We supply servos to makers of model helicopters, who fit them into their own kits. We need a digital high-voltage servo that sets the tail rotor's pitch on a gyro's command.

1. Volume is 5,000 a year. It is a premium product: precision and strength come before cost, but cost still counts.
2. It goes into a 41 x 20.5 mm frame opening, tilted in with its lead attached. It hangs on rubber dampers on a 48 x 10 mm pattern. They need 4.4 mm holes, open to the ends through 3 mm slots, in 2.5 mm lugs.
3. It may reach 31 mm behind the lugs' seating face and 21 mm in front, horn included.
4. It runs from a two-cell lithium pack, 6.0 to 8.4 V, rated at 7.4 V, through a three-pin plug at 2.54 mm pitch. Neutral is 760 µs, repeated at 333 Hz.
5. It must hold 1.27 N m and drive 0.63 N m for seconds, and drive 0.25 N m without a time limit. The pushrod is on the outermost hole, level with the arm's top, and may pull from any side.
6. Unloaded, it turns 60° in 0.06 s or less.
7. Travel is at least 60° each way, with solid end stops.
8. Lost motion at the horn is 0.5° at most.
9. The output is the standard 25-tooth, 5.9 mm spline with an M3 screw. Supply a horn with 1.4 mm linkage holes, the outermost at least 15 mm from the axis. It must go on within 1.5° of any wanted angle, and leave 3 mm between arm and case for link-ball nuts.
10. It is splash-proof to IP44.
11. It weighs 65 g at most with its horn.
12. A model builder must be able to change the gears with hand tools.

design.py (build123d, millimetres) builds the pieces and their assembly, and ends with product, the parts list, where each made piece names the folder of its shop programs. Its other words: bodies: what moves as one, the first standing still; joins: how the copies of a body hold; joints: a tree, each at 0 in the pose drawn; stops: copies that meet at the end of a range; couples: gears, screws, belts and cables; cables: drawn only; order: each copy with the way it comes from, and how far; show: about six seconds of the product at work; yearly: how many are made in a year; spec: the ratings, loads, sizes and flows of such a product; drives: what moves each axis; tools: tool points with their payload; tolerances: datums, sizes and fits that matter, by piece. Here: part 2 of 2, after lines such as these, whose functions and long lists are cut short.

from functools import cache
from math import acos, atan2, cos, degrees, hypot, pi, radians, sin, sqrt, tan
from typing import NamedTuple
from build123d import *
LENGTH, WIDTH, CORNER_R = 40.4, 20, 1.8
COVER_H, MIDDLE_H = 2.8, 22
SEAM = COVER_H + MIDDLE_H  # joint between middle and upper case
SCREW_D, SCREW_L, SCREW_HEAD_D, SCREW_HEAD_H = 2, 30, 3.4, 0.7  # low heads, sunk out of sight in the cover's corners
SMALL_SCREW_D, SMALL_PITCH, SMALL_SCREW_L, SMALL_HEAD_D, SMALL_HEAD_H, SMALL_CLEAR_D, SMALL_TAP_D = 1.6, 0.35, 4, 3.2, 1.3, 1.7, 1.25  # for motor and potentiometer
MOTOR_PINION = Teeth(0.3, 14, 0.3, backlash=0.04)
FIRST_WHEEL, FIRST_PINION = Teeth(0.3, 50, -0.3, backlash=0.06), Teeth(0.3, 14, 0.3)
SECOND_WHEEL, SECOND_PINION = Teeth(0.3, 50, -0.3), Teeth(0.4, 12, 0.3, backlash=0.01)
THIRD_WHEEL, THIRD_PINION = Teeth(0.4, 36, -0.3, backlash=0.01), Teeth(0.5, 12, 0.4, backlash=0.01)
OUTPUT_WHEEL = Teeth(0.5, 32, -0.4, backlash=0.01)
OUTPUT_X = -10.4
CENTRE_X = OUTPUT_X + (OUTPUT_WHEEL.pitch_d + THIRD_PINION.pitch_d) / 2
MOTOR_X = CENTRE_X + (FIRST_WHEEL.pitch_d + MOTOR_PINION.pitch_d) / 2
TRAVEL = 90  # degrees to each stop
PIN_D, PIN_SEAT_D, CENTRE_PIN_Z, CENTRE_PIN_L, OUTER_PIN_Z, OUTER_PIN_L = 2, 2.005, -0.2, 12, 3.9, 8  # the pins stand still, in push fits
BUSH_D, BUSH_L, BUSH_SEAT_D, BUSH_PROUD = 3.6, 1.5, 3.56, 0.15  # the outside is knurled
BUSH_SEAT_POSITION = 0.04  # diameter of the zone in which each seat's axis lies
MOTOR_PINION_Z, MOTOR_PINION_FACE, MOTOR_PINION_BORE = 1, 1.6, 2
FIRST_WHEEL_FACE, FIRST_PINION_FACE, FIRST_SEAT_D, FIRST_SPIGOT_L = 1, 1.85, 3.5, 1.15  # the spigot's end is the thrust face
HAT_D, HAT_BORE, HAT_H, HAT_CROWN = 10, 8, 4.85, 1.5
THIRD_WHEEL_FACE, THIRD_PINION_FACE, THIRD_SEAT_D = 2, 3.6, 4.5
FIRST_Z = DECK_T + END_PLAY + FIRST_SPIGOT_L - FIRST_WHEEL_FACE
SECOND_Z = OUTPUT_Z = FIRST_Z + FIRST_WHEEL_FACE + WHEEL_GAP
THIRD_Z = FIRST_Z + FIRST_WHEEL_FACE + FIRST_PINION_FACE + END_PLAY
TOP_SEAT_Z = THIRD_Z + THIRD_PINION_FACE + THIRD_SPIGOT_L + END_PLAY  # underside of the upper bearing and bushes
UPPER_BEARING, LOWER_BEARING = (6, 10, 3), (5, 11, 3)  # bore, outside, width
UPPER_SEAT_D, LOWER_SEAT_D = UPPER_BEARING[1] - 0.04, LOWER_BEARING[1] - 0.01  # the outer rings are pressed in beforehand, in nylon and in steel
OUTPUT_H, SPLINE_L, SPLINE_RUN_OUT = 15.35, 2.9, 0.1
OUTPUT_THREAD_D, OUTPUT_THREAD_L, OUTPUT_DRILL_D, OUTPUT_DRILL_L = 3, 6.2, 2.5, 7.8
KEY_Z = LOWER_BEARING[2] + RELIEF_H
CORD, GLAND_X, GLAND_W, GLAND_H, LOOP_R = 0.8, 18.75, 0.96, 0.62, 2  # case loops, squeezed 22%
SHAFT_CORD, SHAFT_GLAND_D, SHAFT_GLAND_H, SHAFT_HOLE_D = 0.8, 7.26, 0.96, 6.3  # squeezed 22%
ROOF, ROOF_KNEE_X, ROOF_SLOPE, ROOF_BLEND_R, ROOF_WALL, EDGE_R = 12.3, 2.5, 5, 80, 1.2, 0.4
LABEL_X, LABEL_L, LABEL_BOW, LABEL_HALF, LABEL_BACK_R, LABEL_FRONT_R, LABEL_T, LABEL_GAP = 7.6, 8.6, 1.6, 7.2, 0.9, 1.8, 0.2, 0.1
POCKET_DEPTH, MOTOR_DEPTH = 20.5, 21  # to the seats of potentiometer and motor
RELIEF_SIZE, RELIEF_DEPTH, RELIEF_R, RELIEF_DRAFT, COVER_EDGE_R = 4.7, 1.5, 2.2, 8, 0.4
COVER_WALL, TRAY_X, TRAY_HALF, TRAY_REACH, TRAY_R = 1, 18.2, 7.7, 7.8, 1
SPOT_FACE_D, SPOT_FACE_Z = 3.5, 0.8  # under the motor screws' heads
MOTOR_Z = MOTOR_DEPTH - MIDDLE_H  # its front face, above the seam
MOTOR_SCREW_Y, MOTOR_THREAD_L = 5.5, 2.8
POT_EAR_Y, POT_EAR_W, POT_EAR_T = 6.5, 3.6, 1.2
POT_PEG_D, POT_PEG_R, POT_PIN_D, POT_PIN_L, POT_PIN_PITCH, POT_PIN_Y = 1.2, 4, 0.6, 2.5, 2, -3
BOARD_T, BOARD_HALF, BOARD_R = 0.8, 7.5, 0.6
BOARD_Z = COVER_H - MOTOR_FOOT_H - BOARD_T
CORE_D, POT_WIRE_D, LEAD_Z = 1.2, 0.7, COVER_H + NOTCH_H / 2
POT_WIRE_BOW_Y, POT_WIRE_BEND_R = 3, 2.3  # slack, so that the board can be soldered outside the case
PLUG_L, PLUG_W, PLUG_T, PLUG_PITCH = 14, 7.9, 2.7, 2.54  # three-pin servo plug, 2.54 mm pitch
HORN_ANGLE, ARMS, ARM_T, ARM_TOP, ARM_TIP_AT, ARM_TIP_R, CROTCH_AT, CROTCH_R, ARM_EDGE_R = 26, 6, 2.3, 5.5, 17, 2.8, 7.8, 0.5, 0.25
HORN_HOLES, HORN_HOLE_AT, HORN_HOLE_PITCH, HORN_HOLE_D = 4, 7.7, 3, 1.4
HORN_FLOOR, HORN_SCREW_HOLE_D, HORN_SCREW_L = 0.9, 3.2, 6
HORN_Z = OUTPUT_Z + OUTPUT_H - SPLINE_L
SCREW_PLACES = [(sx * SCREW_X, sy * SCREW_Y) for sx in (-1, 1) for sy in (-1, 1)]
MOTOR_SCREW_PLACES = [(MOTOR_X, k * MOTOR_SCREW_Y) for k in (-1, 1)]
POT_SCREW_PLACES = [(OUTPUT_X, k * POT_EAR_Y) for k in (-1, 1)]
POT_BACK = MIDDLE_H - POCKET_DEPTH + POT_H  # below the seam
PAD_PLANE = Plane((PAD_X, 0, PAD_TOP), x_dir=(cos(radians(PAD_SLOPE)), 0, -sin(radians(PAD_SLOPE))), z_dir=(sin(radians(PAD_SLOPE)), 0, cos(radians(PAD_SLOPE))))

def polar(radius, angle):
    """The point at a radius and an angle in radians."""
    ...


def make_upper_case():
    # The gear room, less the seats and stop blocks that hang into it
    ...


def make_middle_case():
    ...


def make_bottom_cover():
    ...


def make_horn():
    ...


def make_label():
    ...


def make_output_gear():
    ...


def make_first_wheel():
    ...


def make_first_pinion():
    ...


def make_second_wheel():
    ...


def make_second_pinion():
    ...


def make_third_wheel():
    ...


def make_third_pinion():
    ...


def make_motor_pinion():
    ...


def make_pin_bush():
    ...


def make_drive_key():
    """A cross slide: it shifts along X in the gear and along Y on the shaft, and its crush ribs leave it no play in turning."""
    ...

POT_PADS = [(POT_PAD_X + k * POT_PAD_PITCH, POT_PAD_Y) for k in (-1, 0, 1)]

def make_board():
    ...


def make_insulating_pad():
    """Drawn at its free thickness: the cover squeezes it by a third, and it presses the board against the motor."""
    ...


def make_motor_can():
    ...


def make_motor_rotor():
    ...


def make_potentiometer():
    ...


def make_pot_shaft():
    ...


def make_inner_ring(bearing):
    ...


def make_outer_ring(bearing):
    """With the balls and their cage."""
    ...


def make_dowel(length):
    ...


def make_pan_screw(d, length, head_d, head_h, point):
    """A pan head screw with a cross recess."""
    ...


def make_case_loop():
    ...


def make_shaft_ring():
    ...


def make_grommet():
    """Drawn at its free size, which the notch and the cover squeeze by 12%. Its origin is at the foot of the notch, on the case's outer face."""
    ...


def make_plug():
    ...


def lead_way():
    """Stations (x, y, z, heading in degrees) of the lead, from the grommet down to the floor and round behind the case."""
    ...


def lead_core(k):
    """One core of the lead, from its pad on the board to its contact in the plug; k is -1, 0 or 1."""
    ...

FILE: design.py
def pot_wire(k):
    """One wire from the board to a pin of the potentiometer, in a bow above the board's parts."""
    (pad_x, pad_y), pin_x, pin_z, bend = POT_PADS[k + 1], OUTPUT_X + k * POT_PIN_PITCH, SEAM - POT_BACK - POT_PIN_L, POT_WIRE_BEND_R
    high, low = pin_z - bend, pin_z - 3 * bend
    way = [((pad_x, pad_y, BOARD_Z + BOARD_T), (0, 0, 1)), ((pad_x, pad_y, low - bend), (0, 0, 1)), ((pad_x, pad_y + bend, low), (0, 1, 0)),
           ((pin_x, POT_WIRE_BOW_Y, low), (0, 1, 0)), ((pin_x, POT_WIRE_BOW_Y + bend, low + bend), (0, 0, 1)), ((pin_x, POT_WIRE_BOW_Y, high), (0, -1, 0)),
           ((pin_x, POT_PIN_Y + bend, high), (0, -1, 0)), ((pin_x, POT_PIN_Y, pin_z), (0, 0, 1))]
    return [["case", list(point), list(heading)] for point, heading in way]


PLUG_AT = (lead_way()[-1][0] + 2 * PLUG_PITCH, lead_way()[-1][1], 0)


def at(x, z, turn=0, flip=False):
    """A place on the centre line, z above the seam."""
    return Location((x, 0, SEAM + z), (180 * flip, 0, turn))


if __name__ == "__main__":
    bush, loop = make_pin_bush(), make_case_loop()
    case_screw = make_pan_screw(SCREW_D, SCREW_L, SCREW_HEAD_D, SCREW_HEAD_H, (0.3, 0.5))
    small_screw = make_pan_screw(SMALL_SCREW_D, SMALL_SCREW_L, SMALL_HEAD_D, SMALL_HEAD_H, (0.2, 0.2))
    assembly = Compound(children=[
        Location((0, 0, COVER_H)) * make_middle_case(),  # Middle case-1
        at(0, 0) * make_upper_case(),  # Upper case-1
        Location((0, 0, 0)) * make_bottom_cover(),  # Bottom cover-1
        at(0, 0) * PAD_PLANE.offset(-LABEL_T).location * make_label(),  # Label-1
        at(OUTPUT_X, HORN_Z, HORN_ANGLE) * make_horn(),  # Horn-1
        at(OUTPUT_X, OUTPUT_Z + OUTPUT_H + HORN_FLOOR, HORN_ANGLE) * make_pan_screw(OUTPUT_THREAD_D, HORN_SCREW_L, 5.6, 2.4, (0.35, 0.35)),  # Horn screw-1
        at(OUTPUT_X, OUTPUT_Z) * make_output_gear(),  # Output gear-1
        at(OUTPUT_X, OUTPUT_Z + KEY_Z) * make_drive_key(),  # Drive key-1
        at(OUTPUT_X, TOP_SEAT_Z) * make_inner_ring(UPPER_BEARING),  # Upper bearing inner ring-1
        at(OUTPUT_X, TOP_SEAT_Z) * make_outer_ring(UPPER_BEARING),  # Upper bearing outer ring-1
        at(OUTPUT_X, OUTPUT_Z) * make_inner_ring(LOWER_BEARING),  # Lower bearing inner ring-1
        at(OUTPUT_X, OUTPUT_Z) * make_outer_ring(LOWER_BEARING),  # Lower bearing outer ring-1
        at(CENTRE_X, THIRD_Z + THIRD_PINION_FACE + THIRD_WHEEL_FACE, flip=True) * make_third_wheel(),  # Third wheel-1
        at(CENTRE_X, THIRD_Z + THIRD_PINION_FACE, 180 / THIRD_PINION.count, flip=True) * make_third_pinion(),  # Third pinion-1
        at(MOTOR_X, SECOND_Z) * make_second_wheel(),  # Second wheel-1
        at(MOTOR_X, SECOND_Z + HAT_H, 180 / SECOND_PINION.count) * make_second_pinion(),  # Second pinion-1
        at(CENTRE_X, FIRST_Z) * make_first_wheel(),  # First wheel-1
        at(CENTRE_X, FIRST_Z + FIRST_WHEEL_FACE, 180 / FIRST_PINION.count) * make_first_pinion(),  # First pinion-1
        at(MOTOR_X, MOTOR_PINION_Z + MOTOR_PINION_FACE, 180 / MOTOR_PINION.count, flip=True) * make_motor_pinion(),  # Motor pinion-1
        at(MOTOR_X, MOTOR_Z) * make_motor_can(),  # Motor can-1
        at(MOTOR_X, MOTOR_Z) * make_motor_rotor(),  # Motor rotor-1
        *[Location((x, y, SEAM + SPOT_FACE_Z)) * small_screw for x, y in MOTOR_SCREW_PLACES],  # Motor screw
        at(CENTRE_X, CENTRE_PIN_Z) * make_dowel(CENTRE_PIN_L),  # Centre pin-1
        at(MOTOR_X, OUTER_PIN_Z) * make_dowel(OUTER_PIN_L),  # Outer pin-1
        *[at(x, TOP_SEAT_Z + BUSH_L, flip=True) * bush for x in (CENTRE_X, MOTOR_X)],  # Pin bush
        at(OUTPUT_X, -POT_BACK) * make_potentiometer(),  # Potentiometer-1
        at(OUTPUT_X, -POT_BACK) * make_pot_shaft(),  # Potentiometer shaft-1
        *[Location((x, y, COVER_H + POCKET_DEPTH - POT_EAR_T), (180, 0, 0)) * small_screw for x, y in POT_SCREW_PLACES],  # Potentiometer screw
        Location((0, 0, BOARD_Z)) * make_board(),  # Board-1
        Location((MOTOR_X, 0, COVER_WALL)) * make_insulating_pad(),  # Insulating pad-1
        *[Location((0, 0, z)) * loop for z in (COVER_H - GLAND_H / 2, SEAM + GLAND_H / 2)],  # Case loop
        at(OUTPUT_X, TOP_SEAT_Z + UPPER_BEARING[2] + SHAFT_GLAND_H / 2) * make_shaft_ring(),  # Shaft ring-1
        Location((-LENGTH / 2, 0, COVER_H)) * make_grommet(),  # Grommet-1
        Location(PLUG_AT) * make_plug(),  # Plug-1
        *[Location((x, y, RELIEF_DEPTH), (180, 0, 0)) * case_screw for x, y in SCREW_PLACES],  # Case screw
    ])

MOTOR = "coreless DC motor 17 x 21 mm, 7.4 V, 1.3 A continuous, 21000 rpm, 23.5 mN m at stall, two M1.6 holes in front, knurled shaft end, insulating end bracket"
POT = "servo potentiometer 9.5 mm with two mounting ears, 5 kOhm linear, 220 degrees"
# At the holding torque, with the pushrod on the outer hole and pointing the worst way, the upper bearing takes 210 N and the lower one 220 N.
MR106, R618_5 = "miniature ball bearing MR106ZZ 6 x 10 x 3, C0 218 N", "miniature ball bearing 618/5 open 5 x 11 x 3, C0 282 N"
BLACK = "#303032 plastic"
# At the holding torque the last mesh has 330 MPa at its roots and 1560 MPa on its flanks, the mesh before it 275 and 1440.
GEAR_STEEL = "case-hardening steel 16MnCr5"
# The second wheel runs on bronze, with 130 MPa at its roots and 600 on its flanks, which grade 2 bears once run in.
TITANIUM = "titanium grade 2"
PIN_STEEL = {"material": "bearing steel 100Cr6", "finish": "steel"}
ABOVE, BELOW = [0, 0, 1], [0, 0, -1]
HOLDING = 1.27  # N m at 7.4 V
REACH = HORN_HOLE_AT + (HORN_HOLES - 1) * HORN_HOLE_PITCH
OUTER_HOLE = [OUTPUT_X + REACH * cos(radians(HORN_ANGLE)), REACH * sin(radians(HORN_ANGLE)), SEAM + HORN_Z + ARM_TOP]


def hinge(name, x, **more):
    return {"name": name, "type": "hinge", "on": "case", "moves": name, "at": [x, 0, SEAM + OUTPUT_Z], "axis": ABOVE, **more}


def mesh(follows, pinion, pinion_copy, drive, wheel, wheel_copy):
    return {"follows": follows, "drive": drive, "ratio": -wheel.count / pinion.count, "between": [pinion_copy, wheel_copy]}


def put(*copies, way=ABOVE, travel=25):
    return {"put": list(copies), "from": way, "travel": travel}


def group(name, first, *steps):
    return {"group": name, "steps": [{"put": first}, *steps]}


def forming_thread(d, length):
    return [{"male": True, "d": d, "pitch": -0.9, "from": [0, 0, 0], "to": [0, 0, -length]}]


product = {
    "name": "Digital high-voltage tail servo",
    "yearly": 5000,
    "pieces": {
        "Upper case": {"folder": "upper_case", "material": "PA6-GF30", "finish": BLACK},
        "Middle case": {"folder": "middle_case", "material": "aluminium 6061-T6", "finish": "#2c3a38 anodised aluminium", "inside": "aluminium"},
        "Bottom cover": {"folder": "bottom_cover", "material": "PA6-GF30", "finish": BLACK},
        "Horn": {"folder": "horn", "material": "PA6-GF30", "finish": BLACK},
        "Label": {"folder": "label", "material": "PET", "finish": "#e88a14 plastic"},
        "Output gear": {"folder": "output_gear", "material": GEAR_STEEL, "finish": "blackened steel"},
        "Third wheel": {"folder": "third_wheel", "material": GEAR_STEEL, "finish": "blackened steel"},
        "Third pinion": {"folder": "third_pinion", "material": GEAR_STEEL, "finish": "blackened steel"},
        "Second wheel": {"folder": "second_wheel", "material": TITANIUM, "finish": "titanium"},
        "Second pinion": {"folder": "second_pinion", "material": GEAR_STEEL, "finish": "blackened steel"},
        "First wheel": {"folder": "first_wheel", "material": "aluminium 7075-T6", "finish": "anodised aluminium"},
        "First pinion": {"folder": "first_pinion", "material": "phosphor bronze", "finish": "bronze"},
        "Motor pinion": {"folder": "motor_pinion", "material": "brass C360", "finish": "brass"},
        "Pin bush": {"folder": "pin_bush", "material": "brass C360", "finish": "brass"},
        "Drive key": {"folder": "drive_key", "material": "PA6", "finish": "white plastic"},
        "Board": {"folder": "board", "material": "FR4", "finish": "green plastic"},
        "Insulating pad": {"folder": "insulating_pad", "material": "foam", "finish": "dark grey foam"},
        "Motor can": {"bought": MOTOR, "material": "steel", "finish": "nickel", "grams": 20.5,
                      "threads": [{"male": False, "d": SMALL_SCREW_D, "pitch": SMALL_PITCH, "from": [0, y, 0], "to": [0, y, -MOTOR_THREAD_L]} for _, y in MOTOR_SCREW_PLACES]},
        "Motor rotor": {"bought": MOTOR, "material": "steel", "finish": "copper", "grams": 3},
        "Potentiometer": {"bought": POT, "material": "PBT-GF30", "finish": "blue plastic", "grams": 1},
        "Potentiometer shaft": {"bought": POT, "material": "brass", "finish": "brass", "grams": 0.6},
        "Upper bearing inner ring": {"bought": MR106, "material": "steel", "finish": "steel", "grams": 0.25},
        "Upper bearing outer ring": {"bought": MR106, "material": "steel", "finish": "steel", "grams": 0.5},
        "Lower bearing inner ring": {"bought": R618_5, "material": "steel", "finish": "steel", "grams": 0.3},
        "Lower bearing outer ring": {"bought": R618_5, "material": "steel", "finish": "steel", "grams": 0.85},
        "Centre pin": {"bought": f"hardened and ground pin {PIN_D} h6 x {CENTRE_PIN_L}", **PIN_STEEL, "grams": 0.3},
        "Outer pin": {"bought": f"hardened and ground pin {PIN_D} h6 x {OUTER_PIN_L}", **PIN_STEEL, "grams": 0.2},
        "Horn screw": {"bought": f"ISO7045 M{OUTPUT_THREAD_D}x{HORN_SCREW_L}", "finish": "blackened steel"},  # bought with a nylon locking patch
        "Case screw": {"bought": "thread-forming low pan head screw for plastics 2 x 30, cross recess", "material": "steel", "finish": "nickel", "grams": 0.65, "threads": forming_thread(SCREW_D, SCREW_L)},
        "Motor screw": {"bought": f"ISO7045 M{SMALL_SCREW_D}x{SMALL_SCREW_L}"},  # with a locking patch
        "Potentiometer screw": {"bought": f"ISO7045 M{SMALL_SCREW_D}x{SMALL_SCREW_L}"},  # with a locking patch
        "Case loop": {"bought": "O-ring 30 x 0.8 NBR", "material": "rubber NBR", "finish": "black rubber", "grams": 0.06},
        "Shaft ring": {"bought": "O-ring 6 x 0.8 NBR", "material": "rubber NBR", "finish": "black rubber", "grams": 0.01},
        "Grommet": {"bought": "strain relief grommet for a three-core servo lead", "material": "rubber NBR", "finish": "black rubber", "grams": 0.15},
        "Plug": {"bought": "three-pin servo plug, 2.54 mm pitch, gold contacts, 3 A continuous, 5 A peak", "material": "PA6", "finish": "black plastic", "grams": 0.5},
    },
    "bodies": {
        "case": ["Middle case-1"],
        "output": ["Output gear-1", "Horn-1", "Horn screw-1", "Drive key-1", "Potentiometer shaft-1", "Upper bearing inner ring-1", "Lower bearing outer ring-1"],
        "third gear": ["Third wheel-1", "Third pinion-1"],
        "second gear": ["Second wheel-1", "Second pinion-1"],
        "first gear": ["First wheel-1", "First pinion-1"],
        "rotor": ["Motor rotor-1", "Motor pinion-1"],
    },
    "joins": [
        ["Motor pinion-1", "Motor rotor-1", "press"],
        ["First pinion-1", "First wheel-1", "press"],
        ["Second pinion-1", "Second wheel-1", "press"],
        ["Third pinion-1", "Third wheel-1", "press"],
        ["Upper bearing outer ring-1", "Upper case-1", "press"],
        ["Lower bearing outer ring-1", "Output gear-1", "press"],
        ["Pin bush-1", "Upper case-1", "press"],
        ["Pin bush-2", "Upper case-1", "press"],
        ["Board-1", "Motor can-1", "solder"],
        ["Insulating pad-1", "Bottom cover-1", "glue"],
        ["Label-1", "Upper case-1", "glue"],
    ],
    # Both gear pins enter their bushes at once: the deck's seats are reamed in one holding, and the bush seats are milled in one holding, from the bearing seat.
    "tolerances": {
        "Upper case": {"datums": [[0, (WIDTH - EDGE_R) / 2, 0], [OUTPUT_X, UPPER_SEAT_D / 2, TOP_SEAT_Z + UPPER_BEARING[2] / 2], [MOTOR_X, BUSH_SEAT_D / 2, TOP_SEAT_Z + BUSH_L / 2]],
                       "features": [{"at": [x, 0, TOP_SEAT_Z + BUSH_L / 2], "d": BUSH_SEAT_D, "position": BUSH_SEAT_POSITION} for x in (CENTRE_X, MOTOR_X)]},
    },
    "joints": [hinge("output", OUTPUT_X, range=[-TRAVEL, TRAVEL]), hinge("third gear", CENTRE_X), hinge("second gear", MOTOR_X), hinge("first gear", CENTRE_X), hinge("rotor", MOTOR_X)],
    "stops": [{"joint": "output", "at": end, "between": ["Output gear-1", "Upper case-1"]} for end in (-TRAVEL, TRAVEL)],
    "couples": [
        mesh("third gear", THIRD_PINION, "Third pinion-1", "output", OUTPUT_WHEEL, "Output gear-1"),
        mesh("second gear", SECOND_PINION, "Second pinion-1", "third gear", THIRD_WHEEL, "Third wheel-1"),
        mesh("first gear", FIRST_PINION, "First pinion-1", "second gear", SECOND_WHEEL, "Second wheel-1"),
        mesh("rotor", MOTOR_PINION, "Motor pinion-1", "first gear", FIRST_WHEEL, "First wheel-1"),
    ],
    # 3.5 mN m/A x 102 x an estimated efficiency of 0.7 is 0.25 N m an ampere: 0.32 N m at the motor's continuous 1.3 A, and 0.8 N m at the controller's limit of 3.25 A.
    # 21000 rpm less 2.5% of drag, over 102, is 60 degrees in 0.05 s.
    "drives": [{"joint": "output", "by": ["Motor can-1", "Motor rotor-1"], "rated": 0.32, "peak": 0.8, "speed": 1200, "brake": False}],
    "tools": [{"on": "Horn-1", "at": OUTER_HOLE, "payload_kg": 3.8}],  # the pushrod's 37 N, stated as a weight
    # Rail VBAT: 6 to 8.4 V from a two-cell pack, 1.8 A at stall and 3.25 A while the motor speeds up; red and brown cores of 22 AWG, plug to J1, then the slow 3 A fuse F1.
    # Rail +5V: regulator U2 from VBAT, 20 mA, for the controller U1, the amplifier U3 and the potentiometer.
    # Motor: bridge Q1 to Q4 (12 A) on VBAT, wired so that the two sides of a leg can't stay on together; the motor's two tabs are soldered into the board.
    # A high side takes up to 0.1 ms to turn off, so on reversing the controller waits 0.15 ms before it pulses that leg's low side.
    # The controller's timer pulses the bridge at 62.5 kHz, where the winding's estimated 30 uH leave 1.1 A of ripple. It reads the shunt R6 through the amplifier U3, at 0.5 V an ampere, and holds the current to 3.25 A.
    # From that current and its own temperature it sums the winding's heat, and cuts back to 1.3 A near the limit. Its watchdog ends a hang, and failing that the fuse does.
    # Potentiometer: three wires to the board, its wiper to the controller's converter input.
    # Command: orange core, 760 us neutral at 333 Hz, to the controller's interrupt input. There is no brake, fan or stop button.
    # The controller's program is assumed and isn't part of this design
    "cables": [
        *[{"d": CORE_D, "finish": f"{colour} plastic", "through": lead_core(k)} for k, colour in zip((-1, 0, 1), ("orange", "red", "brown"))],
        *[{"d": POT_WIRE_D, "finish": f"{colour} plastic", "through": pot_wire(k)} for k, colour in zip((-1, 0, 1), ("black", "white", "red"))],
    ],
    "order": [
        {"put": ["Middle case-1"]},
        group("motor", ["Motor can-1", "Motor rotor-1"], put("Motor pinion-1", travel=5)),
        put("@motor", way=BELOW, travel=30),
        put("Motor screw-1", "Motor screw-2", travel=10),
        put("Potentiometer-1", "Potentiometer shaft-1", way=BELOW, travel=35),
        put("Potentiometer screw-1", "Potentiometer screw-2", way=BELOW, travel=30),
        put("Grommet-1", way=BELOW, travel=8),
        put("Board-1", way=BELOW, travel=8),
        put("Plug-1", travel=5),
        put("Centre pin-1", "Outer pin-1"),
        group("first gear", ["First wheel-1"], put("First pinion-1", travel=5)),
        put("@first gear"),
        group("second gear", ["Second wheel-1"], put("Second pinion-1", travel=5)),
        put("@second gear"),
        group("output", ["Output gear-1"], put("Drive key-1", way=BELOW, travel=8), put("Lower bearing inner ring-1", "Lower bearing outer ring-1", way=BELOW, travel=8)),
        put("@output"),
        group("third gear", ["Third wheel-1"], put("Third pinion-1", way=BELOW, travel=5)),
        put("@third gear"),
        put("Case loop-2"),
        group("upper case", ["Upper case-1"], put("Pin bush-1", "Pin bush-2", way=BELOW, travel=15), put("Shaft ring-1", way=BELOW, travel=15),
              put("Upper bearing inner ring-1", "Upper bearing outer ring-1", way=BELOW, travel=15)),
        put("@upper case"),
        group("cover", ["Bottom cover-1"], put("Insulating pad-1", travel=5), put("Case loop-1", travel=5)),
        put("@cover", way=BELOW, travel=8),
        put(*[f"Case screw-{k + 1}" for k in range(len(SCREW_PLACES))], way=BELOW, travel=35),
        put("Label-1", travel=3),
        put("Horn-1", travel=10),
        put("Horn screw-1", travel=12),
    ],
    # The motor gets heat paste, gears, pins and shaft ring get grease, the potentiometer is centred before the output goes on, and neutral is set before the horn; none is a step above
    "show": [
        {"move": {"output": 60}, "seconds": 1},
        {"move": {"output": -60}, "seconds": 1.5},
        {"move": {"output": 15}, "seconds": 0.6},
        {"move": {"output": -15}, "seconds": 0.4},
        {"move": {"output": 85}, "seconds": 1.2},
        {"move": {"output": 0}, "seconds": 1.2},
    ],
    "spec": {"grams": 65, "volts": 7.4, "ip": 44, "loads": [
        {"joint": "output", "newton_metres": HOLDING},
        {"on": "Horn-1", "newtons": round(1000 * HOLDING / REACH), "way": [*polar(1, radians(HORN_ANGLE + 90)), 0], "at": OUTER_HOLE},
    ]},
}
